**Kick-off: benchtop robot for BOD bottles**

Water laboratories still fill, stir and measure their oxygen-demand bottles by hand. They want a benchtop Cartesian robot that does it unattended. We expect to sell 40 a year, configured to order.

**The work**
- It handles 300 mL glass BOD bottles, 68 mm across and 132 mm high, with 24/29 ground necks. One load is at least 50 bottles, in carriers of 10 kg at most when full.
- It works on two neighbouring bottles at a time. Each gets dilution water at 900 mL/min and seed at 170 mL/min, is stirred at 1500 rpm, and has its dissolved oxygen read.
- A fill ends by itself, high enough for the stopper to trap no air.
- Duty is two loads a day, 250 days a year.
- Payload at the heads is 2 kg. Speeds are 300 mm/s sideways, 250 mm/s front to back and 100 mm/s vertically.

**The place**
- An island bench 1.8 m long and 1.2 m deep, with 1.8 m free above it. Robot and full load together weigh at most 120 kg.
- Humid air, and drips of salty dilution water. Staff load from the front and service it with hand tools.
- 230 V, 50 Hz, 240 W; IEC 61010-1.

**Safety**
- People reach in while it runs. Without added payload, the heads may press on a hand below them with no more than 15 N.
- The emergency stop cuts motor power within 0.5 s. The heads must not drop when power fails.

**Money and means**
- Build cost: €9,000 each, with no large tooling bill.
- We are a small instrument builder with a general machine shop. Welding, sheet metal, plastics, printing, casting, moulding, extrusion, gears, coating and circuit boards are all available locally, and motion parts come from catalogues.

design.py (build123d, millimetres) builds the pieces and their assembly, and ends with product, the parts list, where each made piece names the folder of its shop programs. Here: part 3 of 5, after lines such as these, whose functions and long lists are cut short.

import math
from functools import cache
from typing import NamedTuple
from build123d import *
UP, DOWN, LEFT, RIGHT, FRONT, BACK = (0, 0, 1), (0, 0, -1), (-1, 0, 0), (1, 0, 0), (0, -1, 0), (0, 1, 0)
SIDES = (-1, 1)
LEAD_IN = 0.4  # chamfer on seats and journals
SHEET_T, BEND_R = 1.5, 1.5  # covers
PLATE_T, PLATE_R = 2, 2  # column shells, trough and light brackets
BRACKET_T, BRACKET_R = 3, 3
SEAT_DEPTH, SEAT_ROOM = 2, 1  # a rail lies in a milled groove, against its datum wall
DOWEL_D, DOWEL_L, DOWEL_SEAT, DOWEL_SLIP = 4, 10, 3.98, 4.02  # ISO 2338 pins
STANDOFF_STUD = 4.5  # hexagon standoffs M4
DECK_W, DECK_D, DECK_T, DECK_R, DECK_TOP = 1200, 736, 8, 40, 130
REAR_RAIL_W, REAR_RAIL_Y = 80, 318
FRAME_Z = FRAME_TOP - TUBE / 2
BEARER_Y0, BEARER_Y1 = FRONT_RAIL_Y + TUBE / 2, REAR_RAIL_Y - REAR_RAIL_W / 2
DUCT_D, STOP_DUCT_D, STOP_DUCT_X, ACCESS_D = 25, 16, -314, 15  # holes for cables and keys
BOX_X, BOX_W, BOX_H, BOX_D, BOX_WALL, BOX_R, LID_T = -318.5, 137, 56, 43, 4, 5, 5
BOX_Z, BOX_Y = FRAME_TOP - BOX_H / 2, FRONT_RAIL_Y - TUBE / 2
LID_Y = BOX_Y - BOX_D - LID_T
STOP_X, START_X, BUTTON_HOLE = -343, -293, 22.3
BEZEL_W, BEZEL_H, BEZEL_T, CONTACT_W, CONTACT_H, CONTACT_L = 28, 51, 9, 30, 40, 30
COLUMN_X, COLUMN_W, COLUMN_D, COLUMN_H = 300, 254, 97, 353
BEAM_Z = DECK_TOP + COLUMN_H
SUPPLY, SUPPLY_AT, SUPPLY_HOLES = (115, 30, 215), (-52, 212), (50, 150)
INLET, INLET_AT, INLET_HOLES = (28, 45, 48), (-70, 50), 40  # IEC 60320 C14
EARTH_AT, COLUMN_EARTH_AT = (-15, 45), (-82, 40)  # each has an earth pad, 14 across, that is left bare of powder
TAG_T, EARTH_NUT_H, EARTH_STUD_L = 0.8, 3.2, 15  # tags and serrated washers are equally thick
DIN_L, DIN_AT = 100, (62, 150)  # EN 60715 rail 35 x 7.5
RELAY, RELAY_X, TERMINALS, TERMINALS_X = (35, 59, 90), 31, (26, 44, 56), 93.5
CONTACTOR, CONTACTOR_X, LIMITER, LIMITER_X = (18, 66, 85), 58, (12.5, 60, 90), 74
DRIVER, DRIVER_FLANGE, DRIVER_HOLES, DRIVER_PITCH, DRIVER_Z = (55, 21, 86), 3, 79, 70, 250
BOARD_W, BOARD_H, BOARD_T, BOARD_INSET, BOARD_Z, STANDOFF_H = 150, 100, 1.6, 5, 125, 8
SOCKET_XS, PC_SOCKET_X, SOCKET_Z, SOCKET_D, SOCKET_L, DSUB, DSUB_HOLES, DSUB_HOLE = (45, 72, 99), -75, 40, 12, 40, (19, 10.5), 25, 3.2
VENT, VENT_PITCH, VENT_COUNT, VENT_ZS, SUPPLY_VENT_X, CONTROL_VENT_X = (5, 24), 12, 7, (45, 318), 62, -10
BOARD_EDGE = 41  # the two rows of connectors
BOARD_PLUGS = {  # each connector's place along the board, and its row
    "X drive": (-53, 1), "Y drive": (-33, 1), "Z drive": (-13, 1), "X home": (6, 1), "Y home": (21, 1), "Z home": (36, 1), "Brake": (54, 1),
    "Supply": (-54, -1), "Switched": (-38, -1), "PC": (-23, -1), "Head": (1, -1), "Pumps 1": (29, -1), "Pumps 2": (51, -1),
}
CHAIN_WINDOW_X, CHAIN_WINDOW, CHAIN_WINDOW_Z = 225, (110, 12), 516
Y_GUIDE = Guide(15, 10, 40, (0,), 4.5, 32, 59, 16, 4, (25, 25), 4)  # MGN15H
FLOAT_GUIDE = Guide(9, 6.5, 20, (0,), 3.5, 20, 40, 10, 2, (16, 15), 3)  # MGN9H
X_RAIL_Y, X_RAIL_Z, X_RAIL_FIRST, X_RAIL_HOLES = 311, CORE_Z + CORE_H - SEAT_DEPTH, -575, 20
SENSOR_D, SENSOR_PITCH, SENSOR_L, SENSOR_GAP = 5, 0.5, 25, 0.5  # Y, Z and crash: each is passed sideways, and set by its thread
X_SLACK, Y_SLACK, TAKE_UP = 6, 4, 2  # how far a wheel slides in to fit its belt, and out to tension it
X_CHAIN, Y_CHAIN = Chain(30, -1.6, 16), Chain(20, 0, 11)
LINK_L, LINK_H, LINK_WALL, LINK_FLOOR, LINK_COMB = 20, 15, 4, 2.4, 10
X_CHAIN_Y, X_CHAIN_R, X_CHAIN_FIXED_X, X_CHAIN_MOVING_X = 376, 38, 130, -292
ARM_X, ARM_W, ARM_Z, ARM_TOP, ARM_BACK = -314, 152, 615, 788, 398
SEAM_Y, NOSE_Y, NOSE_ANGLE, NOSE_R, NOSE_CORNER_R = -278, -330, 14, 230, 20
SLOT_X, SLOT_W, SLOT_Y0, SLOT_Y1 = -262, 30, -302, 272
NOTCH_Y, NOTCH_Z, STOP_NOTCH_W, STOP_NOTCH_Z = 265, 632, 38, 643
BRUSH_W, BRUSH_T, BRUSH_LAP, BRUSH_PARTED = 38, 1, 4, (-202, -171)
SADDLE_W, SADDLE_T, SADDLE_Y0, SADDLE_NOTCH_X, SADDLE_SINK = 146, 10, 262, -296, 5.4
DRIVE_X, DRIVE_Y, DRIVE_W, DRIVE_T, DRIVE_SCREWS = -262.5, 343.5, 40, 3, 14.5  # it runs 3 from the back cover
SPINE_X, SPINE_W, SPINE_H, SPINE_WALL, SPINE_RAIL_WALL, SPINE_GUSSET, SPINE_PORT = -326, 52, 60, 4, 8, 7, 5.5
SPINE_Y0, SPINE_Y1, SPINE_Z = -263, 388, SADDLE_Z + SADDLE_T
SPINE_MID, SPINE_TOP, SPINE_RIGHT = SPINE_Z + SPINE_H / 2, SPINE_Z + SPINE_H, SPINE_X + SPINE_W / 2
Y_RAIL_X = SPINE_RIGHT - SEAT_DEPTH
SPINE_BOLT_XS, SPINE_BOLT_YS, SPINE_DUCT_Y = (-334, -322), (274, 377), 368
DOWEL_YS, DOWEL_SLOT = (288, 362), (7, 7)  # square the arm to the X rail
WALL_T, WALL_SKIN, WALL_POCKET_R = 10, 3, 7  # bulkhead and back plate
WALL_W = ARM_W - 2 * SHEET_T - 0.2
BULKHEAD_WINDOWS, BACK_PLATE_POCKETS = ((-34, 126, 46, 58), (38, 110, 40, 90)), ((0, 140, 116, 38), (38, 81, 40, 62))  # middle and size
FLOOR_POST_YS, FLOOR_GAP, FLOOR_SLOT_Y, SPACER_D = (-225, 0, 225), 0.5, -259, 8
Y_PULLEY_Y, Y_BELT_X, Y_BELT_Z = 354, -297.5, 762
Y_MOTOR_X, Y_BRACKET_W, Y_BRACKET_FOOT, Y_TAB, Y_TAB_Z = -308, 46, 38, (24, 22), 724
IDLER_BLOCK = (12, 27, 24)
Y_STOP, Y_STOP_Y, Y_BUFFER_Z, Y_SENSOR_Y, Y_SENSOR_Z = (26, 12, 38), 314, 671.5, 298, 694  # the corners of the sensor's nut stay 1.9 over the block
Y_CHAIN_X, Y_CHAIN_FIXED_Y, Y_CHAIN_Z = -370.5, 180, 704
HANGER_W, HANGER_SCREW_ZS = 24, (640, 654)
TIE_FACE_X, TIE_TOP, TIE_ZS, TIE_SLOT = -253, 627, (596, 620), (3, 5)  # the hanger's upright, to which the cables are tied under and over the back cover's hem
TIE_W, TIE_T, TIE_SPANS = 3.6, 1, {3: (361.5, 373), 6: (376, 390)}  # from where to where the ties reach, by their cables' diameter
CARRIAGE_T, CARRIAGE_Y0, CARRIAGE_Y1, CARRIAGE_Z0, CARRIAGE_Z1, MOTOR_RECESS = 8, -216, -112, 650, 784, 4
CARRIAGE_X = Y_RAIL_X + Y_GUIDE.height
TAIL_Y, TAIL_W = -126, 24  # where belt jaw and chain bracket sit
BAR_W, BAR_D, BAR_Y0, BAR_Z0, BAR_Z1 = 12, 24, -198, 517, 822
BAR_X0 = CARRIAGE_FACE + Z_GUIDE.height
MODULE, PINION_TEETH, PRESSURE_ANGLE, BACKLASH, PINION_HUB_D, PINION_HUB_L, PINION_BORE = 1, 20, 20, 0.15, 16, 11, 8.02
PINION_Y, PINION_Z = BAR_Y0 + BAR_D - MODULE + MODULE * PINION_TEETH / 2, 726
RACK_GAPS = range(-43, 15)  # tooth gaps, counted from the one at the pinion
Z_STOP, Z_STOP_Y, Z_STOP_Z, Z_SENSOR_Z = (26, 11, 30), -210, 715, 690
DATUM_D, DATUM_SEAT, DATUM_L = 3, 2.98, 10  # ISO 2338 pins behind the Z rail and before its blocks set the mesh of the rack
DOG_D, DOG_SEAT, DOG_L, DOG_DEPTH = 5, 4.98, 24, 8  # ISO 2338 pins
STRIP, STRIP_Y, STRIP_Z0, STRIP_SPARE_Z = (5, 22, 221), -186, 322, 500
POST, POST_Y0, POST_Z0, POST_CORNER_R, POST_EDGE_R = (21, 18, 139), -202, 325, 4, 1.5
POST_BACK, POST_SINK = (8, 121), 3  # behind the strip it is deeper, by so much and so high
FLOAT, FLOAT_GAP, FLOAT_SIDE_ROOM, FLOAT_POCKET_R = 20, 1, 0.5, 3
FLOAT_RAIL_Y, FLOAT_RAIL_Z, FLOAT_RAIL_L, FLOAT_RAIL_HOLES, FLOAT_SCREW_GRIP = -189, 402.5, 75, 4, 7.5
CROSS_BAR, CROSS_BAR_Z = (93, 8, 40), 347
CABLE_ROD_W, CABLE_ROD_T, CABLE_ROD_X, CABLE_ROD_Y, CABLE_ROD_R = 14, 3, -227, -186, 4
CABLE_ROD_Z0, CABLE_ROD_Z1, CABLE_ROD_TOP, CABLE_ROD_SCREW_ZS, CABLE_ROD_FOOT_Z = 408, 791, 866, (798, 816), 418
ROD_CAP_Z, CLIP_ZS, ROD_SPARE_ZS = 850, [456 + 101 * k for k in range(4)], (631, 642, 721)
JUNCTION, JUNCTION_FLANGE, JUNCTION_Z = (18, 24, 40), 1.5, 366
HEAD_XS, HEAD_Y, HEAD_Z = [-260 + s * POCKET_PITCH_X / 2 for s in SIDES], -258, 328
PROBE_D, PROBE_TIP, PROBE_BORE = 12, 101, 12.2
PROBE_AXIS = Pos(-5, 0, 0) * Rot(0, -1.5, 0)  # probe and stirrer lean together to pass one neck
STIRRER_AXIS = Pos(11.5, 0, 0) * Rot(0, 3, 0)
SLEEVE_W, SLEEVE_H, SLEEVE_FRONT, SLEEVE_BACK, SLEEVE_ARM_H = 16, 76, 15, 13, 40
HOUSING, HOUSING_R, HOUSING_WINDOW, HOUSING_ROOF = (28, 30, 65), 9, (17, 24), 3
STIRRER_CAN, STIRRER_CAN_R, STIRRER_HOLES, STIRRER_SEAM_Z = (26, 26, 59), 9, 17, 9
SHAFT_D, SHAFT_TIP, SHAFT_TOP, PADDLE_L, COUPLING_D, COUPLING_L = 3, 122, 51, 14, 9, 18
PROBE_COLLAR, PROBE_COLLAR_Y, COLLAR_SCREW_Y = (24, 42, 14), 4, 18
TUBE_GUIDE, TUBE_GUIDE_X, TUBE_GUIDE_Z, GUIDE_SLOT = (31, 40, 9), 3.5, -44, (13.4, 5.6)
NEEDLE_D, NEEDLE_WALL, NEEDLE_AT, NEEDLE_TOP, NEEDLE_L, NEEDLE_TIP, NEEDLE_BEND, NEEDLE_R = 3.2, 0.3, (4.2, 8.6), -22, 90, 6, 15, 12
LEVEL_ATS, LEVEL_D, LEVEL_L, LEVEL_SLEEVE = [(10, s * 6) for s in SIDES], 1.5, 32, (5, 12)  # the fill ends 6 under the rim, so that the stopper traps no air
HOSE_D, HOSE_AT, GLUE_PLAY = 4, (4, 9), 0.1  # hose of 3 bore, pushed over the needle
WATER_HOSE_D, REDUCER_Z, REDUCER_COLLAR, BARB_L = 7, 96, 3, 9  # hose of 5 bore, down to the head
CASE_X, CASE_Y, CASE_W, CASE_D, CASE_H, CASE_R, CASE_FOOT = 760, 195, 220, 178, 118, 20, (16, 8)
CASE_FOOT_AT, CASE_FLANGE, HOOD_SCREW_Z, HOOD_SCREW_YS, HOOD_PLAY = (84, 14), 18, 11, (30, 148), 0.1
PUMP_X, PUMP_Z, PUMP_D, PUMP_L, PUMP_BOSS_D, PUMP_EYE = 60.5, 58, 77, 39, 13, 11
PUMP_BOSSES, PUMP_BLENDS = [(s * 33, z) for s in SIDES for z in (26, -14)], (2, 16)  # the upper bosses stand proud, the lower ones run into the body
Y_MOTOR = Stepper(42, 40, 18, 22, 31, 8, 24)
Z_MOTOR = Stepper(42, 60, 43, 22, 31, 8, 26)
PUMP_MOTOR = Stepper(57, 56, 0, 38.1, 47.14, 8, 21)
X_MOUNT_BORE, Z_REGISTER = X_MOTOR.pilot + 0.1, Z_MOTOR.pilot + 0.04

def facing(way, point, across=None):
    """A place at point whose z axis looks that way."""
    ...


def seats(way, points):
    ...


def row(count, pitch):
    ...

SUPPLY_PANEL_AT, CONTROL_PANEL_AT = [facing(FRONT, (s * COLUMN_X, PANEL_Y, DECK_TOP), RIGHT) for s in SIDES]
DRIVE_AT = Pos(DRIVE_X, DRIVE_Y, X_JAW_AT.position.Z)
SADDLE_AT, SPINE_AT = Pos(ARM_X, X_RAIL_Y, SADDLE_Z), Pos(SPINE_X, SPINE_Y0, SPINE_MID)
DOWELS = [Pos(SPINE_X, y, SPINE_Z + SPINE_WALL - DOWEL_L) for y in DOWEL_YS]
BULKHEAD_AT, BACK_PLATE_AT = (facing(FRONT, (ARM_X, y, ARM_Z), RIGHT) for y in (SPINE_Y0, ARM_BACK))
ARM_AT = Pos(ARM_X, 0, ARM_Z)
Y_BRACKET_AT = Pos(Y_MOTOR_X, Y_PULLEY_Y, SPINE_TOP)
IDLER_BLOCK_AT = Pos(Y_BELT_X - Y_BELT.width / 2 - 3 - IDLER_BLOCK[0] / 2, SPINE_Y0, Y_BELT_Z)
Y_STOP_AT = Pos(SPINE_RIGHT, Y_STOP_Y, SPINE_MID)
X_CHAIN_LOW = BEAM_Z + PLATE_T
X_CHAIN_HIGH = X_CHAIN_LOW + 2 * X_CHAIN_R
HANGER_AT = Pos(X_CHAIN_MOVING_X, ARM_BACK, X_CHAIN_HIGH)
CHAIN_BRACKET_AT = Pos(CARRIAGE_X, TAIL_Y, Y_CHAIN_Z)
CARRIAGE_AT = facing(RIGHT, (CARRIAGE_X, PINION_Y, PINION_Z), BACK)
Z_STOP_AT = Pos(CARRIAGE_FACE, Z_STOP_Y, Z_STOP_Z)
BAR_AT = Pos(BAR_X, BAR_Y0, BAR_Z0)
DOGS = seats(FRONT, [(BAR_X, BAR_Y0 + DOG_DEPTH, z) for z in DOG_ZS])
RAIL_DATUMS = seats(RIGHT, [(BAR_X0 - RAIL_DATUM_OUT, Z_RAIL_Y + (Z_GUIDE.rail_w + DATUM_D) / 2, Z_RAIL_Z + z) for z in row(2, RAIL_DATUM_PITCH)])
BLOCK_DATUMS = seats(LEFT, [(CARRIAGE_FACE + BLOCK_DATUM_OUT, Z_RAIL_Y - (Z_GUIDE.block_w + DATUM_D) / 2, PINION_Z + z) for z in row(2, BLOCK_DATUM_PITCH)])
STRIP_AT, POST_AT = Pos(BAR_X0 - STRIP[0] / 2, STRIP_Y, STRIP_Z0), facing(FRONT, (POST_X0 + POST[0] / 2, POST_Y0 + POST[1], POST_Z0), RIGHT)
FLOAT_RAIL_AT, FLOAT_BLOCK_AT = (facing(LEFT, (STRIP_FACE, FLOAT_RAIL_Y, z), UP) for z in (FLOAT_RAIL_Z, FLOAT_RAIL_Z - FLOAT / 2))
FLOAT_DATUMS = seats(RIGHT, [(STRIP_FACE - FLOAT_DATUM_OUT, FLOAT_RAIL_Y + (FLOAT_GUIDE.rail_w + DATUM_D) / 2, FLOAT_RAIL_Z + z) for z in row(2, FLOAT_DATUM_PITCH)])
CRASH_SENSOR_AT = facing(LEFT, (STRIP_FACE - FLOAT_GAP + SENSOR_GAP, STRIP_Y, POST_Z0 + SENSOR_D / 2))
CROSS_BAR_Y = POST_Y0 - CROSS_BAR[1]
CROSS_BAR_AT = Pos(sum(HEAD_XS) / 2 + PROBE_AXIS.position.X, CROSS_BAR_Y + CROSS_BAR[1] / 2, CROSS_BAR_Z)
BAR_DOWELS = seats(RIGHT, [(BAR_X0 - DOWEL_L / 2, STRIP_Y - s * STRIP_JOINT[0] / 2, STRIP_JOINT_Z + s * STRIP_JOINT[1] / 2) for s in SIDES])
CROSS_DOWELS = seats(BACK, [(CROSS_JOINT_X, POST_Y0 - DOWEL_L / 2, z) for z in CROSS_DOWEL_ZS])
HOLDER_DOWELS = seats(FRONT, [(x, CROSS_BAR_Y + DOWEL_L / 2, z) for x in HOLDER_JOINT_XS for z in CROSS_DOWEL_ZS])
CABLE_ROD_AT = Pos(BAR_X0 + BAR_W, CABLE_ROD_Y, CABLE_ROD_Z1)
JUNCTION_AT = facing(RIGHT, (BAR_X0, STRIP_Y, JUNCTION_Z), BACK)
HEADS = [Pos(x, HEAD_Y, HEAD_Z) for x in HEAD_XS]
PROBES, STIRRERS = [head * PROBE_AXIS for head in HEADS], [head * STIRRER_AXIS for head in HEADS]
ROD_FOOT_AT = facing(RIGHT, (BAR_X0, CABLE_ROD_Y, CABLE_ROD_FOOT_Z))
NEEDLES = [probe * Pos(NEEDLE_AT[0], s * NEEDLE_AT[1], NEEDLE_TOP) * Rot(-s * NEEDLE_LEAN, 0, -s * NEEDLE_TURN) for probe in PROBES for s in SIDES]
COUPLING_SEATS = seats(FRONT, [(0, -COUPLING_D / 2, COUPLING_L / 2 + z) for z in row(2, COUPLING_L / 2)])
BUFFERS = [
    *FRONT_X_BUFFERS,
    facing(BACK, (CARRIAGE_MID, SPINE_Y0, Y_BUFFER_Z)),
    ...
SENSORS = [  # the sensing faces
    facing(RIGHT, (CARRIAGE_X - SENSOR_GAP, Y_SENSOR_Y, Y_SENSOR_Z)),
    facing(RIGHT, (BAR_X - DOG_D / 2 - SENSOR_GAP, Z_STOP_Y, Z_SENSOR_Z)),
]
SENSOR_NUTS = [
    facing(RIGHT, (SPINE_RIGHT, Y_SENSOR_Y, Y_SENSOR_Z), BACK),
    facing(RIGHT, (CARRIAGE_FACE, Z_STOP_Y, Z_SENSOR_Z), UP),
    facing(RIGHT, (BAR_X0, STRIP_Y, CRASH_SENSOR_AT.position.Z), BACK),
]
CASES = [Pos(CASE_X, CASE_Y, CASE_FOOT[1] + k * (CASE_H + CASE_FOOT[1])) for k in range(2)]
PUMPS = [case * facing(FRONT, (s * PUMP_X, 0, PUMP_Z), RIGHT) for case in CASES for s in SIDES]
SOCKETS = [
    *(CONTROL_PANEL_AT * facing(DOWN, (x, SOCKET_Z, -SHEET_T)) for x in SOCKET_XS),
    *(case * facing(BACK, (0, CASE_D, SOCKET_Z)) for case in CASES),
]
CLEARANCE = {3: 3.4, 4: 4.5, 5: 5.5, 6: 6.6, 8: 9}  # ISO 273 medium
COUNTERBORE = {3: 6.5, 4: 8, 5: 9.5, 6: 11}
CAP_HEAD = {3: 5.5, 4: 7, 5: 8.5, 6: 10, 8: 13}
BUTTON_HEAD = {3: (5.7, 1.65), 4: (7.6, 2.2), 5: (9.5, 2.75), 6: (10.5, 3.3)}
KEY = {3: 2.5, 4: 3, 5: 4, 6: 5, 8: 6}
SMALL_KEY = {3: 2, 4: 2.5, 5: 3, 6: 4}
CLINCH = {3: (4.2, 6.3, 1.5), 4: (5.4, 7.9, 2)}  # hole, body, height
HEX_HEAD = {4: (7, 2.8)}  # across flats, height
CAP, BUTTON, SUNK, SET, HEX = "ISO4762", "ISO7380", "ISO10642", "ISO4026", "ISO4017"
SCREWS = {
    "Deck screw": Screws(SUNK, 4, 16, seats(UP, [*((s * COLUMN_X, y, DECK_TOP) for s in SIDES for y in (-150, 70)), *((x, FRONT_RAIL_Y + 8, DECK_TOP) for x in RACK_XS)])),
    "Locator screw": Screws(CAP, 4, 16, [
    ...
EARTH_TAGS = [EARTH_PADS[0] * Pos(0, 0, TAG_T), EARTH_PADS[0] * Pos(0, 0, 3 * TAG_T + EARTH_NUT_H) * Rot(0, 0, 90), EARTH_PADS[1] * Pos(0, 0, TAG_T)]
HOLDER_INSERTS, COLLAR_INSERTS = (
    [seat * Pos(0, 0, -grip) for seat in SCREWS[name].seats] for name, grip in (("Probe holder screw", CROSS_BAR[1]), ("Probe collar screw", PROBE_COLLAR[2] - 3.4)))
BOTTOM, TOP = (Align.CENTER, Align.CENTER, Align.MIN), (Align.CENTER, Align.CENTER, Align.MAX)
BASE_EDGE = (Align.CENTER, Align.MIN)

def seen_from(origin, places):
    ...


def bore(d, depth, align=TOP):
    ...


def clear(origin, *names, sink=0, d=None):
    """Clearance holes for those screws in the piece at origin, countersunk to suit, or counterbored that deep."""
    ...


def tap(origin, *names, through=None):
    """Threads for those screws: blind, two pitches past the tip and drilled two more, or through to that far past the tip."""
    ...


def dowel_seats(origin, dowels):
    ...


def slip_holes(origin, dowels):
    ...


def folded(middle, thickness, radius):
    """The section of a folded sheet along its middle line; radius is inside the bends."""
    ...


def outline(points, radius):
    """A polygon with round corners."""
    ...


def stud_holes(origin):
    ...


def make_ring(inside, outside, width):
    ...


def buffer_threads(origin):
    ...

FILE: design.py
def make_home_sensor():
    with BuildPart() as part:
        Cylinder(SENSOR_D / 2, SENSOR_L, align=TOP)
    return part.part


# ---- Arm
def make_saddle():
    """Ties the two X blocks together and carries the spine; the notch passes the drive plate and the cables."""
    half, front, back = SADDLE_W / 2, SADDLE_Y0 - X_RAIL_Y, SPINE_Y1 - 0.5 - X_RAIL_Y
    notch_x, notch_y = SADDLE_NOTCH_X - ARM_X, DRIVE_Y - X_RAIL_Y
    with BuildPart() as part:
        extrude(outline([(-half, front), (half, front), (half, notch_y), (notch_x, notch_y), (notch_x, back), (-half, back)], 3.5), SADDLE_T)
        clear(SADDLE_AT, "Saddle screw", sink=SADDLE_T)
        tap(SADDLE_AT, "Spine bolt", through=0)
        tap(SADDLE_AT, "Drive plate screw")
        with seen_from(SADDLE_AT, DOWELS[:1]):
            Hole(DOWEL_SLIP / 2)
        with BuildSketch(Plane.XY.offset(SADDLE_T)):  # the second dowel only sets the angle
            with Locations((SPINE_X - ARM_X, DOWEL_YS[1] - X_RAIL_Y)):
                SlotOverall(DOWEL_SLOT[0], DOWEL_SLIP, rotation=90)
        extrude(amount=-DOWEL_SLOT[1], mode=Mode.SUBTRACT)
    return part.part


def make_drive_plate():
    with BuildPart() as part:
        Box(DRIVE_W, DRIVE_T, SPINE_Z - DRIVE_AT.position.Z, align=(Align.CENTER, Align.MIN, Align.MIN))
        clear(DRIVE_AT, "Drive plate screw", "Drive jaw screw")
    return part.part


def spine_section():
    """A box with a thicker wall under the rail, and gussets that take the end screws."""
    with BuildSketch() as section:
        RectangleRounded(SPINE_W, SPINE_H, 1)
        with BuildSketch(mode=Mode.SUBTRACT) as room:
            with Locations(((SPINE_WALL - SPINE_RAIL_WALL) / 2, 0)):
                Rectangle(SPINE_W - SPINE_WALL - SPINE_RAIL_WALL, SPINE_H - 2 * SPINE_WALL)
            chamfer(room.vertices(), SPINE_GUSSET + 1)
            fillet(room.vertices(), 2)
    return section.sketch


def make_spine():
    with BuildPart() as part:
        extrude(Plane.XZ * spine_section(), SPINE_Y1 - SPINE_Y0, dir=BACK)
        with Locations((Y_RAIL_X - SPINE_X, 0, SEAT_ROOM / 2)):  # the rail's seat; its lower wall is the datum
            Box(SEAT_DEPTH, SPINE_Y1 - SPINE_Y0, Y_GUIDE.rail_w + SEAT_ROOM, align=(Align.MIN, Align.MIN, Align.CENTER), mode=Mode.SUBTRACT)
        clear(SPINE_AT, "Spine bolt")
        with seen_from(SPINE_AT, SCREWS["Spine bolt"].seats):
            bore(COUNTERBORE[5], SPINE_H, BOTTOM)
        with seen_from(SPINE_AT, DOWELS):
            bore(DOWEL_SEAT, DOWEL_L + 1, BOTTOM)
        tap(SPINE_AT, "Bulkhead screw", "Back plate screw")
        tap(SPINE_AT, "Y rail screw", "Y stop screw", "Y bracket screw", "Arm floor screw", through=1)
        with seen_from(SPINE_AT, SENSOR_NUTS[:1]):
            bore(SENSOR_D, SPINE_W / 2)
        with Locations(facing(RIGHT, (SPINE_W / 2, SPINE_DUCT_Y - SPINE_Y0, 0))):
            bore(DUCT_D, SPINE_W)
    return part.part


def make_bulkhead():
    with BuildPart() as part:
        with BuildSketch():
            with Locations((0, SHEET_T + FLOOR_GAP)):
                RectangleRounded(WALL_W, CARRIAGE_Z1 - ARM_Z - SHEET_T - FLOOR_GAP, 3, align=BASE_EDGE)
            for x, y, w, h in BULKHEAD_WINDOWS:
                with Locations((x, y)):
                    RectangleRounded(w, h, WALL_POCKET_R, mode=Mode.SUBTRACT)
        extrude(amount=WALL_T)
        clear(BULKHEAD_AT, "Bulkhead screw", "Idler block screw")
        tap(BULKHEAD_AT, "Arm cover screw")
        with seen_from(BULKHEAD_AT, BUFFERS[2:3]):
            bore(3, WALL_T)
    return part.part


def make_back_plate():
    with BuildPart() as part:
        with BuildSketch():
            with Locations((0, NOTCH_Z - ARM_Z)):
                RectangleRounded(WALL_W, ARM_TOP - SHEET_T - 0.2 - NOTCH_Z, 2, align=BASE_EDGE)
        extrude(amount=WALL_T)
        with BuildSketch(Plane.XY.offset(WALL_SKIN)):
            for x, y, w, h in BACK_PLATE_POCKETS:
                with Locations((x, y)):
                    RectangleRounded(w, h, WALL_POCKET_R)
        extrude(amount=WALL_T, mode=Mode.SUBTRACT)
        clear(BACK_PLATE_AT, "Back plate screw", "Y tension screw")
        tap(BACK_PLATE_AT, "Arm cover screw")
        tap(BACK_PLATE_AT, "Hanger screw", through=3)
    return part.part


def nose_line(inset, back):
    """Corners and radii of the nose's plan, that far inside its skin, from y = back round to it again."""
    x, lean = ARM_W / 2 - inset, math.radians(NOSE_ANGLE)
    tip = NOSE_Y + inset - (NOSE_R - inset) * (1 / math.cos(lean) - 1)
    corner = tip + x * math.tan(lean)
    return [(-x, back), (-x, corner), (0, tip), (x, corner), (x, back)], [r - inset for r in (NOSE_CORNER_R, NOSE_R, NOSE_CORNER_R)]


def nose_plan(inset, back):
    points, radii = nose_line(inset, back)
    with BuildSketch() as plan:
        with BuildLine():
            FilletPolyline(points, radius=radii)
            Line(points[-1], points[0])
        make_face()
    return plan.sketch


def arm_shell():
    x, t, top = ARM_W / 2 - SHEET_T / 2, SHEET_T, ARM_TOP - ARM_Z
    with BuildPart() as part:
        extrude(Plane.XZ.offset(-SEAM_Y) * folded([(-x, 0), (-x, top - t / 2), (x, top - t / 2), (x, 0)], t, BEND_R), ARM_BACK - SEAM_Y, dir=BACK)
        with BuildSketch(Plane.XY.offset(top)):  # the top runs on over the nose, past a relief for the bends
            add(nose_plan(t, SEAM_Y - t))
            with Locations((0, SEAM_Y)):
                Rectangle(ARM_W - 2 * (t + BEND_R), 2 * t)
        extrude(amount=t, dir=DOWN)
        with BuildSketch(Plane.XY.offset(top)):
            with Locations((SLOT_X - ARM_X, SLOT_Y0)):
                Rectangle(SLOT_W, SLOT_Y1 - SLOT_Y0, align=BASE_EDGE)
        extrude(amount=-t, mode=Mode.SUBTRACT)
        with BuildSketch(Plane.YZ):  # the walls step up over the beam and its end stops
            with Locations((NOTCH_Y, 0)):
                Rectangle(ARM_BACK - NOTCH_Y, NOTCH_Z - ARM_Z, align=Align.MIN)
            with Locations((X_RAIL_Y, 0)):
                Rectangle(STOP_NOTCH_W, STOP_NOTCH_Z - ARM_Z, align=BASE_EDGE)
        extrude(amount=ARM_W, both=True, mode=Mode.SUBTRACT)
        clear(ARM_AT, "Arm cover screw")
    return part.part


def shell_side(keep):
    """The shell is too deep to fold in one: it is parted along the slot's right edge, and welded before and behind the slot."""
    with BuildPart() as part:
        add(arm_shell())
        with Locations((SLOT_X + SLOT_W / 2 - ARM_X, SEAM_Y - SHEET_T, 0)):
            Box(ARM_W, 2 * DECK_D, 2 * ARM_TOP, align=(Align.MIN, Align.MIN, Align.CENTER), mode=keep)
    return part.part


def make_arm_cover():
    return shell_side(Mode.SUBTRACT)


def make_arm_side():
    return shell_side(Mode.INTERSECT)


def make_arm_nose():
    points, radii = nose_line(SHEET_T / 2, SEAM_Y)
    with BuildPart() as part:
        extrude(folded(points, SHEET_T, [r - SHEET_T / 2 for r in radii]), ARM_TOP - ARM_Z, dir=UP)
    return part.part


def make_arm_floor():
    """Closes the underside beside the Z bar's way, and carries the Y chain."""
    with BuildPart() as part:
        with BuildSketch():
            add(nose_plan(SHEET_T + FLOOR_GAP, SADDLE_Y0))
            with Locations((SLOT_X - SLOT_W / 2 - ARM_X, FLOOR_SLOT_Y)):
                RectangleRounded(ARM_W, DECK_D, 3, align=Align.MIN, mode=Mode.SUBTRACT)
        extrude(amount=SHEET_T, dir=UP)
        clear(ARM_AT, "Arm floor screw", "Chain link screw")
    return part.part


def make_brush_strip():
    """Closes the slot. Its two rows of bristles are one sheet here, parted where the Z bar stands."""
    with BuildPart() as part:
        with BuildSketch():
            with Locations((0, SLOT_Y0 - BRUSH_LAP)):
                Rectangle(BRUSH_W, SLOT_Y1 - SLOT_Y0 + 2 * BRUSH_LAP, align=BASE_EDGE)
            with Locations((0, BRUSH_PARTED[0])):
                RectangleRounded(SLOT_W - 2, BRUSH_PARTED[1] - BRUSH_PARTED[0], 3, align=BASE_EDGE, mode=Mode.SUBTRACT)
        extrude(amount=BRUSH_T)
    return part.part


def make_y_motor_bracket():
    """Slides on its slots; a screw through the back plate pulls on its tab to tension the belt."""
    t, axis, half = BRACKET_T, Y_BELT_Z - SPINE_TOP, Y_BRACKET_W / 2
    with BuildPart() as part:
        extrude(Plane.XZ * folded([(t - Y_BRACKET_FOOT, t / 2), (t / 2, t / 2), (t / 2, axis + Y_MOTOR.frame / 2)], t, BRACKET_R), half, both=True)
        tab = folded([(t / 2, 0), (t / 2, half + BRACKET_R + t / 2), (t - Y_TAB[0], half + BRACKET_R + t / 2)], t, BRACKET_R)
        extrude(Pos(0, 0, Y_TAB_Z - SPINE_TOP) * tab, Y_TAB[1] / 2, both=True)
        with BuildSketch(Plane.YZ):
            with Locations((0, axis)):
                Circle(Y_MOTOR.pilot / 2 + 0.15)
        extrude(amount=t, mode=Mode.SUBTRACT)
        with BuildSketch():
            with Locations(*((seat.position - Y_BRACKET_AT.position + (0, (Y_SLACK - TAKE_UP) / 2, -t)) for seat in SCREWS["Y bracket screw"].seats)):
                SlotCenterToCenter(Y_SLACK + TAKE_UP, CLEARANCE[4], rotation=90)
        extrude(amount=t, mode=Mode.SUBTRACT)
        clear(Y_BRACKET_AT, "Y motor screw")
        tap(Y_BRACKET_AT, "Y tension screw", through=0)
    return part.part


def make_idler_block():
    with BuildPart() as part:
        Box(*IDLER_BLOCK, align=(Align.CENTER, Align.MIN, Align.CENTER))
        tap(IDLER_BLOCK_AT, "Idler block screw")
        tap(IDLER_BLOCK_AT, "Y idler screw", through=IDLER_BLOCK[0])
    return part.part


def make_y_stop():
    with BuildPart() as part:
        Box(*Y_STOP, align=(Align.MIN, Align.MIN, Align.CENTER))
        clear(Y_STOP_AT, "Y stop screw")
        buffer_threads(Y_STOP_AT)
    return part.part


def make_chain_hanger():
    """Takes the X chain's moving end along with the arm, and leads its cables up past the back cover."""
    t, top = BRACKET_T, HANGER_SCREW_ZS[-1] + 8 - X_CHAIN_HIGH
    (front, slot_y), (_, rear), x = *TIE_SPANS.values(), TIE_FACE_X + t / 2 - X_CHAIN_MOVING_X
    with BuildPart() as part:
        extrude(Plane.YZ * folded([(t / 2, top), (t / 2, -t / 2), (X_CHAIN_Y - X_CHAIN.inside / 2 - LINK_WALL - ARM_BACK, -t / 2)], t, BRACKET_R), HANGER_W / 2, both=True)
        extrude(Plane.XZ.offset(ARM_BACK - front) * folded([(0, -t / 2), (x, -t / 2), (x, TIE_TOP - X_CHAIN_HIGH)], t, BRACKET_R), rear - front, dir=BACK)
        with seen_from(HANGER_AT, [Pos(TIE_FACE_X, slot_y, z) for z in TIE_ZS]):
            Box(t, *TIE_SLOT, align=(Align.MIN, Align.MIN, Align.CENTER), mode=Mode.SUBTRACT)
        clear(HANGER_AT, "Hanger screw", "Chain link screw")
    return part.part


def make_chain_bracket():
    """Reaches over the spine from the carriage to the Y chain's moving end."""
    t = PLATE_T
    with BuildPart() as part:
        extrude(Plane.XZ * folded([(-t / 2, 26), (-t / 2, t / 2), (Y_CHAIN_X - Y_CHAIN.inside / 2 - LINK_WALL - CARRIAGE_X, t / 2)], t, PLATE_R), TAIL_W / 2, both=True)
        clear(CHAIN_BRACKET_AT, "Chain bracket screw", "Chain link screw")
    return part.part


# ---- Carriage and Z axis
def make_carriage_plate():
    """About the pinion's axis: Y block and Z motor on its back, Z blocks on its face."""
    with BuildPart() as part:
        with BuildSketch():
            with Locations((CARRIAGE_Y0 - PINION_Y, CARRIAGE_Z0 - PINION_Z)):
                RectangleRounded(CARRIAGE_Y1 - CARRIAGE_Y0, CARRIAGE_Z1 - CARRIAGE_Z0, 4, align=Align.MIN)
            Circle(Z_REGISTER / 2, mode=Mode.SUBTRACT)
        extrude(amount=CARRIAGE_T)
        with BuildSketch():
            RectangleRounded(Z_MOTOR.frame + 1, Z_MOTOR.frame + 1, 5.5)
        extrude(amount=MOTOR_RECESS, mode=Mode.SUBTRACT)
        clear(CARRIAGE_AT, "Y block screw", "Z block screw", "Z stop screw", sink=CARRIAGE_T)
        clear(CARRIAGE_AT, "Z motor screw", "Carriage jaw screw")
        tap(CARRIAGE_AT, "Chain bracket screw", through=2)
        with seen_from(CARRIAGE_AT, SENSORS[1:]):
            bore(SENSOR_D, SENSOR_L)
        with seen_from(CARRIAGE_AT, BLOCK_DATUMS):
            bore(DATUM_SEAT, DATUM_L + CARRIAGE_T, BOTTOM)
    return part.part


def make_z_stop():
    with BuildPart() as part:
        Box(*Z_STOP, align=(Align.MIN, Align.CENTER, Align.CENTER))
        tap(Z_STOP_AT, "Z stop screw")
        buffer_threads(Z_STOP_AT)
    return part.part


def make_z_bar():
    """The rack is cut in its back edge."""
    half, slope = math.pi * MODULE / 4 + BACKLASH / 4, math.tan(math.radians(PRESSURE_ANGLE))
    root, tip = half - 1.25 * MODULE * slope, half + MODULE * slope
    with BuildPart() as part:
        with BuildSketch(Plane.YZ):
            Rectangle(BAR_D, BAR_Z1 - BAR_Z0, align=Align.MIN)
        extrude(amount=BAR_W / 2, both=True)
        tap(BAR_AT, "Z rail screw", "Tool strip screw", "Cable rod screw")
        with seen_from(BAR_AT, DOGS):
            with Locations((0, 0, -1)):
                bore(DOG_SEAT, DOG_DEPTH + 1, BOTTOM)
        with seen_from(BAR_AT, RAIL_DATUMS):
            bore(DATUM_SEAT, DATUM_L + 1, BOTTOM)
        slip_holes(BAR_AT, BAR_DOWELS)
        with BuildSketch(Plane.YZ.offset(-BAR_W / 2)):
            with Locations(*((BAR_D, PINION_Z - BAR_Z0 + k * math.pi * MODULE) for k in RACK_GAPS)):
                Polygon((0, -tip), (0, tip), (-2.25 * MODULE, root), (-2.25 * MODULE, -root), align=None)
        extrude(amount=BAR_W, mode=Mode.SUBTRACT)
    return part.part


def make_pinion():
    pitch_r, angle = MODULE * PINION_TEETH / 2, math.radians(PRESSURE_ANGLE)
    base_r, root_r, tip_r = pitch_r * math.cos(angle), pitch_r - 1.25 * MODULE, pitch_r + MODULE

    def flank(r):
        lean = math.acos(base_r / max(r, base_r))
        turn = (math.pi * MODULE - BACKLASH) / 4 / pitch_r + math.tan(angle) - angle - math.tan(lean) + lean
        return r * math.cos(turn), r * math.sin(turn)

    with BuildSketch() as tooth:
        with BuildLine():
            side = [flank(r) for r in (root_r - 0.2, base_r, pitch_r, tip_r)]
            Line(*side[:2])
            ThreePointArc(*side[1:])
            mirror(about=Plane.XZ)
            Line(side[0], (side[0][0], -side[0][1]))
            ThreePointArc(side[-1], (tip_r, 0), (side[-1][0], -side[-1][1]))
        make_face()
    with BuildPart() as part:
        with BuildSketch():
            Circle(root_r)
            with PolarLocations(0, PINION_TEETH):
                add(tooth.sketch)
        extrude(amount=BAR_W, dir=UP)
        Cylinder(PINION_HUB_D / 2, PINION_HUB_L, align=TOP)
        Hole(PINION_BORE / 2)
        with Locations(facing(RIGHT, (0, 0, -PINION_HUB_L / 2))):
            bore(3, PINION_HUB_D, BOTTOM)
    return part.part


def make_tool_strip():
    with BuildPart() as part:
        Box(*STRIP, align=BOTTOM)
        clear(STRIP_AT, "Tool strip screw")
        dowel_seats(STRIP_AT, BAR_DOWELS)
        tap(STRIP_AT, "Junction screw", "Float rail screw", through=STRIP[0])
        with seen_from(STRIP_AT, FLOAT_DATUMS):
            bore(DATUM_SEAT, DATUM_L, BOTTOM)
        with seen_from(STRIP_AT, [CRASH_SENSOR_AT]):
            bore(SENSOR_D, SENSOR_L)
        with seen_from(STRIP_AT, [ROD_FOOT_AT, facing(RIGHT, (BAR_X0, STRIP_Y, STRIP_SPARE_Z))]):
            bore(4, STRIP[0])
    return part.part


def make_tool_post():
    """The float's block lies against the front wall of its pocket, and the pocket's ends meet the rail's ends as the float's stops."""
    with BuildPart() as part:
        with BuildSketch() as front:
            Rectangle(POST[0], POST[2], align=BASE_EDGE)
            fillet(front.vertices().group_by(Axis.Y)[-1], POST_CORNER_R)
        extrude(amount=POST[1])
        fillet(part.edges().group_by(Axis.Z)[-1], POST_EDGE_R)
        Box(POST[0], POST_BACK[1], POST_BACK[0], align=(Align.CENTER, Align.MIN, Align.MAX))
        with BuildSketch(Plane(POST_AT.inverse() * FLOAT_BLOCK_AT)):
            with Locations((0, FLOAT_SIDE_ROOM / 2)):
                RectangleRounded(FLOAT_RAIL_L + FLOAT, FLOAT_GUIDE.block_w + FLOAT_SIDE_ROOM, FLOAT_POCKET_R)
        extrude(amount=FLOAT_GUIDE.height, mode=Mode.SUBTRACT)
        clear(POST_AT, "Tool post screw", "Cross bar screw", sink=POST[0])
        slip_holes(POST_AT, CROSS_DOWELS)
    return part.part


def make_cross_bar():
    with BuildPart() as part:
        Box(*CROSS_BAR)
        clear(CROSS_BAR_AT, "Probe holder screw")
        tap(CROSS_BAR_AT, "Cross bar screw", through=1)
        dowel_seats(CROSS_BAR_AT, CROSS_DOWELS + HOLDER_DOWELS)
    return part.part


CABLE_ROD_PATH = [(x + shift * CABLE_ROD_T / 2 - CABLE_ROD_AT.position.X, z - CABLE_ROD_Z1) for x, shift, z in (
    (BAR_X0 + BAR_W, 1, CABLE_ROD_Z1), (BAR_X0 + BAR_W, 1, CABLE_ROD_TOP), (CABLE_ROD_X, -1, CABLE_ROD_TOP), (CABLE_ROD_X, -1, CABLE_ROD_Z0))]


def make_cable_rod():
    """Hooks over the arm's wall, and takes leads and hoses from the heads up to the cap."""
    with BuildPart() as part:
        extrude(Plane.XZ * folded(CABLE_ROD_PATH, CABLE_ROD_T, CABLE_ROD_R), CABLE_ROD_W / 2, both=True)
        clear(CABLE_ROD_AT, "Cable rod screw", "Rod cap screw", "Rod foot screw")
        tap(CABLE_ROD_AT, "Clip screw", through=0)
        with seen_from(CABLE_ROD_AT, seats(RIGHT, [(CABLE_ROD_X, CABLE_ROD_Y, z) for z in ROD_SPARE_ZS])):
            bore(CLEARANCE[3], CABLE_ROD_T)
        with seen_from(CABLE_ROD_AT, SCREWS["Rod cap screw"].seats + SCREWS["Cable rod screw"].seats):  # for the driver
            bore(6.5, 25, BOTTOM)
    return part.part


def make_standoff(length):
    with BuildPart() as part:
        with BuildSketch():
            RegularPolygon(3.5, 6, major_radius=False)
        extrude(amount=length)
        Cylinder(2, STANDOFF_STUD, align=TOP)
        with Locations((0, 0, length)):
            bore(4, 9)
    return part.part


def make_junction_box():
    depth, w, length = JUNCTION
    with BuildPart() as part:
        Box(w - 4, length, JUNCTION_FLANGE, align=BOTTOM)
        Box(w, length - 16, depth, align=BOTTOM)
        clear(JUNCTION_AT, "Junction screw")
    return part.part


# ---- Probe heads
HOSE_HOLES = [(HOSE_AT[0], s * HOSE_AT[1]) for s in SIDES]


def make_probe_holder():
    """A sleeve for the probe and its two hoses, an arm to the cross bar, and a housing for the stirrer."""
    reach = CROSS_BAR_Y - HEAD_Y
    with BuildPart() as part:
        with BuildSketch(Plane(PROBE_AXIS * Plane.YZ.location)):
            Polygon((-SLEEVE_FRONT, 0), (reach, 0), (reach, SLEEVE_ARM_H), (SLEEVE_BACK + 5, SLEEVE_H - 16), (SLEEVE_BACK, SLEEVE_H), (-SLEEVE_FRONT, SLEEVE_H), align=None)
        extrude(amount=SLEEVE_W / 2, both=True)
        with BuildPart() as housing:
            with BuildSketch(Plane(STIRRER_AXIS).offset(2)):
                RectangleRounded(*HOUSING[:2], HOUSING_R)
            extrude(amount=HOUSING[2] - 2)
            chamfer(housing.faces().sort_by(Axis.Z)[0].edges(), 3)
        with Locations(STIRRER_AXIS * Pos(1.5, 0, HOUSING[2] - HOUSING_ROOF)):
            Box(HOUSING_WINDOW[0], HOUSING[1] + 2, HOUSING_WINDOW[1], align=TOP, mode=Mode.SUBTRACT)
        with Locations(STIRRER_AXIS * Pos(0, 0, HOUSING[2])):
            bore(10.4, HOUSING_ROOF)
            bore(SHAFT_D + 0.6, HOUSING[2])
        clear(HEADS[0], "Stirrer motor screw")
        with seen_from(HEADS[0], SCREWS["Stirrer motor screw"].seats):  # for the driver
            bore(6.2, HOUSING[2], BOTTOM)
        with BuildSketch(Plane(PROBE_AXIS)):
            Circle(PROBE_BORE / 2 + 0.1)
            with Locations(*HOSE_HOLES):
                Circle(HOSE_D / 2 + 0.3)
        extrude(amount=SLEEVE_H, mode=Mode.SUBTRACT)
        with seen_from(HEADS[0], HOLDER_INSERTS):
            bore(5, 10)
        slip_holes(HEADS[0], HOLDER_DOWELS[:2])
        with seen_from(HEADS[0], COLLAR_INSERTS):
            bore(4, 8)
    return part.part


def make_probe_collar():
    with BuildPart() as part:
        with BuildSketch():
            with Locations((0, PROBE_COLLAR_Y)):
                RectangleRounded(*PROBE_COLLAR[:2], 1.5)
            Circle(PROBE_BORE / 2, mode=Mode.SUBTRACT)
            with Locations(*HOSE_HOLES):
                Circle(HOSE_D / 2 + 0.2, mode=Mode.SUBTRACT)
        extrude(amount=-PROBE_COLLAR[2])
        clear(PROBES[0], "Probe collar screw", sink=PROBE_COLLAR[2])
        tap(PROBES[0], "Collar set screw", through=1)
    return part.part


def make_tube_guide():
    """Clamped on the probe: holds the dosing needles and level pins, and lets the stirrer's shaft pass."""
    (x, w), place = GUIDE_SLOT, PROBES[0] * Pos(0, 0, TUBE_GUIDE_Z)
    with BuildPart() as part:
        with BuildSketch():
            with Locations((TUBE_GUIDE_X, 0)):
                RectangleRounded(*TUBE_GUIDE[:2], 1.5)
            Circle(PROBE_BORE / 2, mode=Mode.SUBTRACT)
            with Locations((x + 10, 0)):
                SlotCenterToCenter(20, w, mode=Mode.SUBTRACT)
        extrude(amount=TUBE_GUIDE[2])
        with seen_from(place, NEEDLES[:2]):
            bore(NEEDLE_D + GLUE_PLAY, NEEDLE_L)
        with Locations(*((x, y, TUBE_GUIDE[2]) for x, y in LEVEL_ATS)):
            r = (LEVEL_D + GLUE_PLAY) / 2
            CounterSinkHole(r, r + LEAD_IN, counter_sink_angle=90)
        with seen_from(place, [needle * facing(DOWN, (0, 0, TUBE_GUIDE_Z - NEEDLE_TOP + LEAD_IN)) for needle in NEEDLES[:2]]):
            r = (NEEDLE_D + GLUE_PLAY) / 2
            Cone(r, r + 2 * LEAD_IN, 2 * LEAD_IN, align=BOTTOM, mode=Mode.SUBTRACT)
        tap(place, "Guide set screw", through=1)
    return part.part


def make_oxygen_probe():
    r, top = PROBE_D / 2, SLEEVE_H
    with BuildPart() as part:
        with BuildSketch(Plane.XZ):
            Polygon((0, -PROBE_TIP), (r, -PROBE_TIP), (r, top), (r + 1, top), (r + 1, top + 3), (4.5, top + 3), (4.5, top + 14), (3.5, top + 15), (2.5, top + 30),
                    (1.5, top + 30), (1.5, top + 38), (0, top + 38), align=None)
        revolve(axis=Axis.Z)
    return part.part


def make_stirrer_motor():
    with BuildPart() as part:
        with BuildSketch():
            RectangleRounded(*STIRRER_CAN[:2], STIRRER_CAN_R)
        extrude(amount=STIRRER_CAN[2])
        fillet(part.edges().group_by(Axis.Z)[-1], 2)
        with BuildSketch(Plane.XY.offset(STIRRER_SEAM_Z)):  # the seam between can and end cap
            Rectangle(*STIRRER_CAN[:2])
            RectangleRounded(STIRRER_CAN[0] - 0.8, STIRRER_CAN[1] - 0.8, STIRRER_CAN_R - 0.4, mode=Mode.SUBTRACT)
        extrude(amount=0.5, mode=Mode.SUBTRACT)
        with Locations((0, 0, STIRRER_CAN[2])):  # where the leads come out
            bore(5, 1)
        Cylinder(5, 2, align=TOP)
        with Locations((0, 0, -2)):
            bore(SHAFT_D + 0.1, 14, BOTTOM)
        with Locations((0, 0, 11.8)):
            bore(16.4, 30.4, BOTTOM)
        with GridLocations(0, STIRRER_HOLES, 1, 2):
            bore(3, 4.5, BOTTOM)
    return part.part


def make_stirrer_rotor():
    with BuildPart() as part:
        with Locations((0, 0, 12)):
            Cylinder(8, 30, align=BOTTOM)
            Cylinder(SHAFT_D / 2, HOUSING[2] - SHAFT_TOP + 11, align=TOP)
    return part.part


def make_stirrer_coupling():
    with BuildPart() as part:
        add(make_ring(SHAFT_D + 0.02, COUPLING_D, COUPLING_L))
        with Locations(*COUPLING_SEATS):
            bore(3, COUPLING_D / 2)
    return part.part

def make_stirrer_shaft():
    """Its lower end is hammered flat as the paddle."""
    thick, wide, blend = 0.4 * SHAFT_D, 1.96 * SHAFT_D, 1.2 * SHAFT_D
    with BuildPart() as part:
        with BuildSketch(Plane.YZ):
            Polygon((0, 0), (wide / 2, 0), (wide / 2, PADDLE_L), (SHAFT_D / 2, PADDLE_L + blend), (SHAFT_D / 2, SHAFT_TIP + SHAFT_TOP), (0, SHAFT_TIP + SHAFT_TOP), align=None)
        revolve(axis=Axis.Z)
        with BuildSketch(Plane.XZ):
            Polygon((thick / 2, 0), (wide, 0), (wide, PADDLE_L + 2 * blend), (SHAFT_D, PADDLE_L + 2 * blend), (thick / 2, PADDLE_L), align=None)
            mirror(about=Plane.YZ)
        extrude(amount=wide, both=True, mode=Mode.SUBTRACT)
    return part.part


def make_dosing_needle():
    with BuildPart() as part:
        with BuildLine(Plane.XZ):
            Line((0, 0), (0, -NEEDLE_L))
            turn = JernArc((0, -NEEDLE_L), (0, -1), NEEDLE_R, NEEDLE_BEND)
            Line(turn @ 1, turn @ 1 + turn % 1 * NEEDLE_TIP)
        with BuildSketch():
            Circle(NEEDLE_D / 2)
            Circle(NEEDLE_D / 2 - NEEDLE_WALL, mode=Mode.SUBTRACT)
        sweep()
    return part.part


def make_level_pin():
    with BuildPart() as part:
        Cylinder(LEVEL_D / 2, LEVEL_L, align=TOP)
    return part.part


def make_level_sleeve():
    with BuildPart() as part:
        Cylinder(LEVEL_SLEEVE[0] / 2, LEVEL_SLEEVE[1], align=BOTTOM)
    return part.part


def make_hose_reducer():
    """Its barbs are left off."""
    with BuildPart() as part:
        Cylinder(WATER_HOSE_D / 2, REDUCER_COLLAR, align=BOTTOM)
        Cylinder(HOSE_D / 2 - 0.3, BARB_L, align=TOP)
        Cylinder(WATER_HOSE_D / 2 - 0.7, REDUCER_COLLAR + BARB_L, align=BOTTOM)
        Hole(NEEDLE_D / 2 - NEEDLE_WALL)
    return part.part


# ---- Pump modules
def make_pump_chassis():
    t, half, top = SHEET_T, CASE_W / 2 - SHEET_T - HOOD_PLAY, CASE_H - SHEET_T - HOOD_PLAY
    start = CASE_FOOT_AT[1] - 2
    with BuildPart() as part:
        extrude(Plane.YZ * folded([(t / 2, top), (t / 2, t / 2), (CASE_D - t / 2, t / 2), (CASE_D - t / 2, top)], t, BEND_R), half, both=True)
        fillet(part.edges().filter_by(Axis.Y).group_by(Axis.Z)[-1], CASE_R - t)
        with Locations(*((s * half, CASE_D / 2, 0) for s in SIDES)):  # reliefs for the side flanges
            Box(2 * (t + BEND_R + 1), CASE_D - 2 * (start - t), 2 * t, mode=Mode.SUBTRACT)
        flanges = folded([(t / 2 - half, CASE_FLANGE), (t / 2 - half, t / 2), (half - t / 2, t / 2), (half - t / 2, CASE_FLANGE)], t, BEND_R)
        extrude(Plane.XZ.offset(-start) * flanges, CASE_D - 2 * start, dir=BACK)
        with seen_from(CASES[0], PUMPS[:2]):
            bore(PUMP_MOTOR.pilot + 0.3, t)
        with seen_from(CASES[0], SOCKETS):
            bore(SOCKET_D + 0.4, t)
        with BuildSketch(Plane.XZ.offset(-CASE_D)):  # vents
            with Locations(*((s * PUMP_X + x, PUMP_Z + 15) for s in SIDES for x in row(5, VENT_PITCH))):
                SlotOverall(2 * VENT[1], VENT[0], rotation=90)
        extrude(amount=t, mode=Mode.SUBTRACT)
        clear(CASES[0], "Pump motor screw")
        clear(CASES[0], "Pump head screw", d=CLINCH[4][0])
        clear(CASES[0], "Hood screw", d=CLINCH[3][0])
        stud_holes(CASES[0])
    return part.part


def make_pump_hood():
    x, z = CASE_W / 2 - SHEET_T / 2, CASE_H - SHEET_T / 2
    with BuildPart() as part:
        extrude(Plane.XZ * folded([(-x, 0), (-x, z), (x, z), (x, 0)], SHEET_T, CASE_R - SHEET_T), CASE_D, dir=BACK)
        clear(CASES[0], "Hood screw")
    return part.part


SMALL_PORTS, LARGE_PORTS = ((-8, 8), 18, HOSE_D + 0.2), ((3,), 22, 15)  # places, width of the boss, bore
PORT_Z, PORT_RISE = 20, 3


def make_pump_head(ports):
    xs, width, d = ports
    with BuildPart() as boss:
        Cylinder(PUMP_BOSS_D / 2, PUMP_L - 2, align=BOTTOM)
        fillet(boss.edges().sort_by(Axis.Z)[-1], 2)
    with BuildPart() as part:
        Cylinder(PUMP_D / 2, PUMP_L, align=BOTTOM)
        chamfer(part.edges().sort_by(Axis.Z)[-1], 3, 7, reference=part.faces().filter_by(GeomType.CYLINDER)[0])
        with BuildSketch() as waist:
            Circle(PUMP_D / 2)
            with Locations(*PUMP_BOSSES):
                Circle(PUMP_BOSS_D / 2)
            for s, radius in zip((1, -1), PUMP_BLENDS):
                fillet([v for v in waist.vertices() if s * v.Y > 1 and abs(math.hypot(v.X, v.Y) - PUMP_D / 2) < 0.01], radius)
        extrude(amount=PUMP_L - 4)
        with Locations(*PUMP_BOSSES):
            add(boss.part)
        with Locations(*(Rot(0, 0, -math.degrees(math.asin(2 * x / PUMP_D))) * facing(BACK, (0, PUMP_D / 2 + PORT_RISE, PORT_Z), RIGHT) for x in xs)):
            Cylinder(width / 2, 8, align=TOP)
        with Locations(*(facing(BACK, (x, PUMP_D / 2 + PORT_RISE + 2, PORT_Z), RIGHT) for x in xs)):
            bore(d, 18)
        with Locations((0, 0, 6)):
            bore(PUMP_D - 17, PUMP_L - 12, BOTTOM)
        Hole(PUMP_EYE / 2)
        bore(PUMP_MOTOR.pilot + 1, 1, BOTTOM)
        with GridLocations(PUMP_MOTOR.holes, PUMP_MOTOR.holes, 2, 2):
            bore(8.5, 3, BOTTOM)
        clear(PUMPS[0], "Pump head screw", sink=PUMP_L)
    return part.part


def make_pump_rotor():
    """Three rollers between two cheeks; the tube that they squeeze is left off."""
    with BuildPart() as part:
        with Locations((0, 0, 3)):
            Cylinder(PUMP_EYE / 2 - 0.1, PUMP_L - 7, align=BOTTOM)
        with Locations((0, 0, 6.5), (0, 0, PUMP_L - 9.5)):
            Cylinder(24, 3, align=BOTTOM)
        with Locations((0, 0, 6.5)), PolarLocations(19, 3):
            Cylinder(8, PUMP_L - 13, align=BOTTOM)
        with BuildSketch():
            Circle(PUMP_MOTOR.shaft / 2)
            split(bisect_by=Plane.XZ.offset(PUMP_MOTOR.shaft / 2 - 0.5), keep=Keep.BOTTOM)
        extrude(amount=PUMP_MOTOR.reach, mode=Mode.SUBTRACT)
    return part.part


def make_rubber_foot():
    with BuildPart() as part:
        Cone(0.42 * CASE_FOOT[0], CASE_FOOT[0] / 2, CASE_FOOT[1], align=TOP)
    return part.part


# ---- Standard parts
@cache
def make_screw(standard, size, length):
    r, lead = size / 2, min(0.12 * size, 0.6)
    with BuildPart() as part:
        with BuildSketch(Plane.XZ):
            with BuildLine():
                shank = [(0, -length), (r - lead, -length), (r, lead - length)]
                if standard == CAP:
                    top, key = size, KEY[size]
                    Polyline(*shank, (r, 0), (CAP_HEAD[size] / 2, 0), (CAP_HEAD[size] / 2, 0.9 * top), (0.45 * CAP_HEAD[size], top), (0, top), close=True)
                elif standard == BUTTON:
                    (head, top), key = BUTTON_HEAD[size], SMALL_KEY[size]
                    Polyline((0.22 * head, top), (0, top), *shank, (r, 0), (head / 2, 0), (head / 2, 0.15 * top))
                    ThreePointArc((head / 2, 0.15 * top), (0.39 * head, 0.66 * top), (0.22 * head, top))
                elif standard == SUNK:
                    top, key = 0, SMALL_KEY[size]
                    Polyline(*shank, (r, -0.62 * size), (1.12 * size, 0), (0, 0), close=True)
                else:
                    top, key = 0, size / 2
                    Polyline(*shank, (r, 0), (0, 0), close=True)
            make_face()
        revolve(axis=Axis.Z)
        with BuildSketch(Plane.XY.offset(top)):
            RegularPolygon((HEX_HEAD[size][0] if standard == HEX else key) / 2, 6, major_radius=False)
        if standard == HEX:
            extrude(amount=HEX_HEAD[size][1])
        else:
            extrude(amount=-(0.35 if standard == BUTTON else 0.5) * size, mode=Mode.SUBTRACT)
    return part.part


def make_nut(size, flats, height):
    with BuildPart() as part:
        with BuildSketch():
            RegularPolygon(flats / 2, 6, major_radius=False)
            Circle(size / 2, mode=Mode.SUBTRACT)
        extrude(amount=height)
    return part.part


def make_clinch_nut(size):
    hole, body, height = CLINCH[size]
    with BuildPart() as part:
        Cylinder(body / 2, height, align=BOTTOM)
        Cylinder(hole / 2, 0.9, align=TOP)
        Hole(size / 2)
    return part.part


def make_insert(size, length):
    with BuildPart() as part:
        Cylinder(size / 2 + 0.5, length, align=TOP)
        Hole(size / 2)
    return part.part


def make_pin(d, length):
    with BuildPart() as part:
        Cylinder(d / 2, length, align=BOTTOM)
        chamfer(part.edges().filter_by(GeomType.CIRCLE), LEAD_IN)
    return part.part


# ---- Cables and hoses
CABLE_BEND = 3.2  # diameters


def lead(d, finish, *runs):
    """A cable along straight runs with round bends. Each run is a body and the corners that it has on it."""
    through = []
    for body, corners in runs:
        points = [Vector(corner) for corner in corners]
        ways = [(b - a).normalized() for a, b in zip(points, points[1:])]
        through.append([body, points[0], ways[0]])
        for corner, before, after in zip(points[1:], ways, ways[1:]):
            cut = CABLE_BEND * d * math.tan(math.radians(before.get_angle(after)) / 2)
            through += [[body, corner - before * cut, before], [body, corner + after * cut, after]]
        through.append([body, points[-1], ways[-1]])
    return {"d": d, "finish": finish, "through": through}


def on(place, *points):
    return [(place * Pos(point)).position for point in points]


def over(start, end, height):
    """Corners of a jumper from one upright terminal to another."""
    return [start, (*start[:2], height), (*end[:2], height), end]


def plug(name):
    x, side = BOARD_PLUGS[name]
    return x, BOARD_Z + side * BOARD_EDGE, STANDOFF_H - SHEET_T + BOARD_T


def from_board(name, height, *corners):
    return on(CONTROL_PANEL_AT, plug(name), (*plug(name)[:2], height), *corners)


def supply_wiring():
    (x, y), face = INLET_AT, INLET[1]
    strip_y, strip_z = SUPPLY_AT[1] - SUPPLY[2] / 2 + 8, SUPPLY[1] - 10
    relay_y, relay_z, block_z = DIN_AT[1] - RELAY[2] / 2, RELAY[1] - 14, TERMINALS[1] - 14
    (earth_x, earth_y), rail_y, limiter_z, contactor_z = EARTH_AT, DIN_AT[1], LIMITER[1] - 14, CONTACTOR[1] - 14
    inside = [
        (2.5, "brown plastic", over((x - 7, y + 10, face), (x - 20, strip_y, strip_z), 62)),
        (2.5, "blue plastic", over((x + 7, y + 10, face), (x - 8, strip_y, strip_z), 62)),
        (2.5, "green plastic", over((x, y - 12, face), (earth_x, earth_y - 9, 2 * TAG_T), 58)),
        (2.5, "green plastic", over((earth_x - 9, earth_y, 4 * TAG_T + EARTH_NUT_H), (x + 4, strip_y, strip_z), 50)),
        (5, "red plastic", over((x + 50, strip_y, strip_z), (TERMINALS_X, rail_y - 21, block_z), 72)),
        (3, "red plastic", over((TERMINALS_X - 6, rail_y + 21, block_z), (RELAY_X, rail_y + 34, relay_z), 76)),
        (3, "red plastic", over((TERMINALS_X + 6, rail_y + 21, block_z), (LIMITER_X, rail_y - 34, limiter_z), 80)),
        (3, "red plastic", over((LIMITER_X + 2, rail_y + 38, limiter_z), (CONTACTOR_X - 4, rail_y + 36, contactor_z), 66)),
        (3, "grey plastic", over((RELAY_X, rail_y - 34, relay_z), (CONTACTOR_X, rail_y - 34, contactor_z), 66)),
    ]
    cables = [lead(d, finish, ("frame", on(SUPPLY_PANEL_AT, *corners))) for d, finish, corners in inside]
    on_panel, on_foot = on(EARTH_TAGS[1], (0, -9, TAG_T), (0, -9, 70)), on(EARTH_TAGS[2], (0, -9, 20), (0, -9, TAG_T))
    cables.append(lead(2.5, "green plastic", ("frame", [*on_panel, *on_foot])))
    contacts_y = LID_Y + LID_T + CONTACT_L / 2
    for side, button_x in zip(SIDES, (STOP_X + CONTACT_W / 2, START_X - CONTACT_W / 2)):  # through the left bearer
        x, z, y = -COLUMN_X + 4 * side, FRAME_Z + 1, REAR_RAIL_Y - 6
        duct_x = STOP_DUCT_X + 2.6 * side
        cables.append(lead(4, "grey plastic", ("frame", [
            *on(SUPPLY_PANEL_AT, (RELAY_X - 9 + 4 * side, relay_y, 38), (RELAY_X - 9 + 4 * side, relay_y - 20, 38)), (x, y, DECK_TOP + 25), (x, y, z), (x, BEARER_Y1 - 40, z),
            (duct_x, 0, z), (duct_x, BOX_Y - BOX_WALL - 8, z), (button_x, contacts_y, z)])))
    for side, d, name, start in ((1, 4, "Supply", (TERMINALS_X, rail_y - TERMINALS[2] / 2, 18)), (-1, 5, "Switched", (CONTACTOR_X, rail_y - CONTACTOR[2] / 2, 22))):  # through the rear rail
        x, y, z = COLUMN_X - 3 * side, REAR_RAIL_Y + 4 + 3 * side, FRAME_Z + 6 - 2 * side
        cables.append(lead(d, "red plastic", ("frame", [
            *on(SUPPLY_PANEL_AT, start, (start[0], start[1] - 22, start[2])), (-COLUMN_X + 1, y, DECK_TOP + 25), (-COLUMN_X + 1, y, z), (x, y, z), (x, y, DECK_TOP + 25),
            *from_board(name, 54 - 4 * side)[::-1]])))
    return cables


def control_wiring():
    drivers = [(x, DRIVER_Z - 24, DRIVER[1]) for x in row(3, DRIVER_PITCH)]
    jumpers = [(5, over(plug(f"{axis} drive"), end, height)) for axis, end, height in zip("XYZ", drivers, (40, 40, 47))]
    jumpers += [(4, over(plug(name), (x, SOCKET_Z, 12 - SHEET_T), 30)) for name, x in zip(("Head", "Pumps 1", "Pumps 2"), SOCKET_XS)]
    jumpers += [(3, over(plug("PC"), (PC_SOCKET_X, SOCKET_Z, 10 - SHEET_T), 24))]
    return [lead(d, "grey plastic", ("frame", on(CONTROL_PANEL_AT, *corners))) for d, corners in jumpers]


def from_driver(k, riser_x, y):
    x = row(3, DRIVER_PITCH)[k] + 20 * (1 - k)
    return [*on(CONTROL_PANEL_AT, (x, DRIVER_Z + 10, DRIVER[1]), (x, DRIVER_Z + 10, 48)), (COLUMN_X + x, y, BEAM_Z - 50), (riser_x, y, BEAM_Z - 18)]


class Lane(NamedTuple):
    """A cable's diameter, and where it lies across the window to the trough, the X chain, the spine's duct and the Y chain."""

    d: float
    window: float
    x_chain: float
    duct: float
    y_chain: float = None


LANES = {"Y home": Lane(3, -28, -12.6, -9), "Z home": Lane(3, -18, -8.7, -5.8, -7.6), "Brake": Lane(3, -8, -4.8, -2.6, -3.6), "Y motor": Lane(6, 8, 3.3, 2.2), "Z motor": Lane(6, 22, 10.7, 8.3, 5.3)}


def through_x_chain(start, lane):
    """From a riser along the belt channel, through the window into the trough, round the X chain, and up the hanger into the arm."""
    (x, y, _), high, window_x, chain_y, mid = start[-1], CHAIN_WINDOW_Z, CHAIN_WINDOW_X + lane.window, X_CHAIN_Y + lane.x_chain, LINK_H / 2
    fixed = [*start, (x, y, high), (window_x, y, high), (window_x, chain_y, high), (window_x - 32, chain_y, X_CHAIN_LOW + mid), (X_CHAIN_FIXED_X - LINK_L / 2, chain_y, X_CHAIN_LOW + mid)]
    tie_x = TIE_FACE_X - lane.d / 2
    moving = [(X_CHAIN_MOVING_X - LINK_L / 2, chain_y, X_CHAIN_HIGH + mid), (tie_x, chain_y, X_CHAIN_HIGH + mid), (tie_x, chain_y, TIE_TOP), (tie_x, SPINE_DUCT_Y + lane.duct, SPINE_MID)]
    return ("frame", fixed), moving
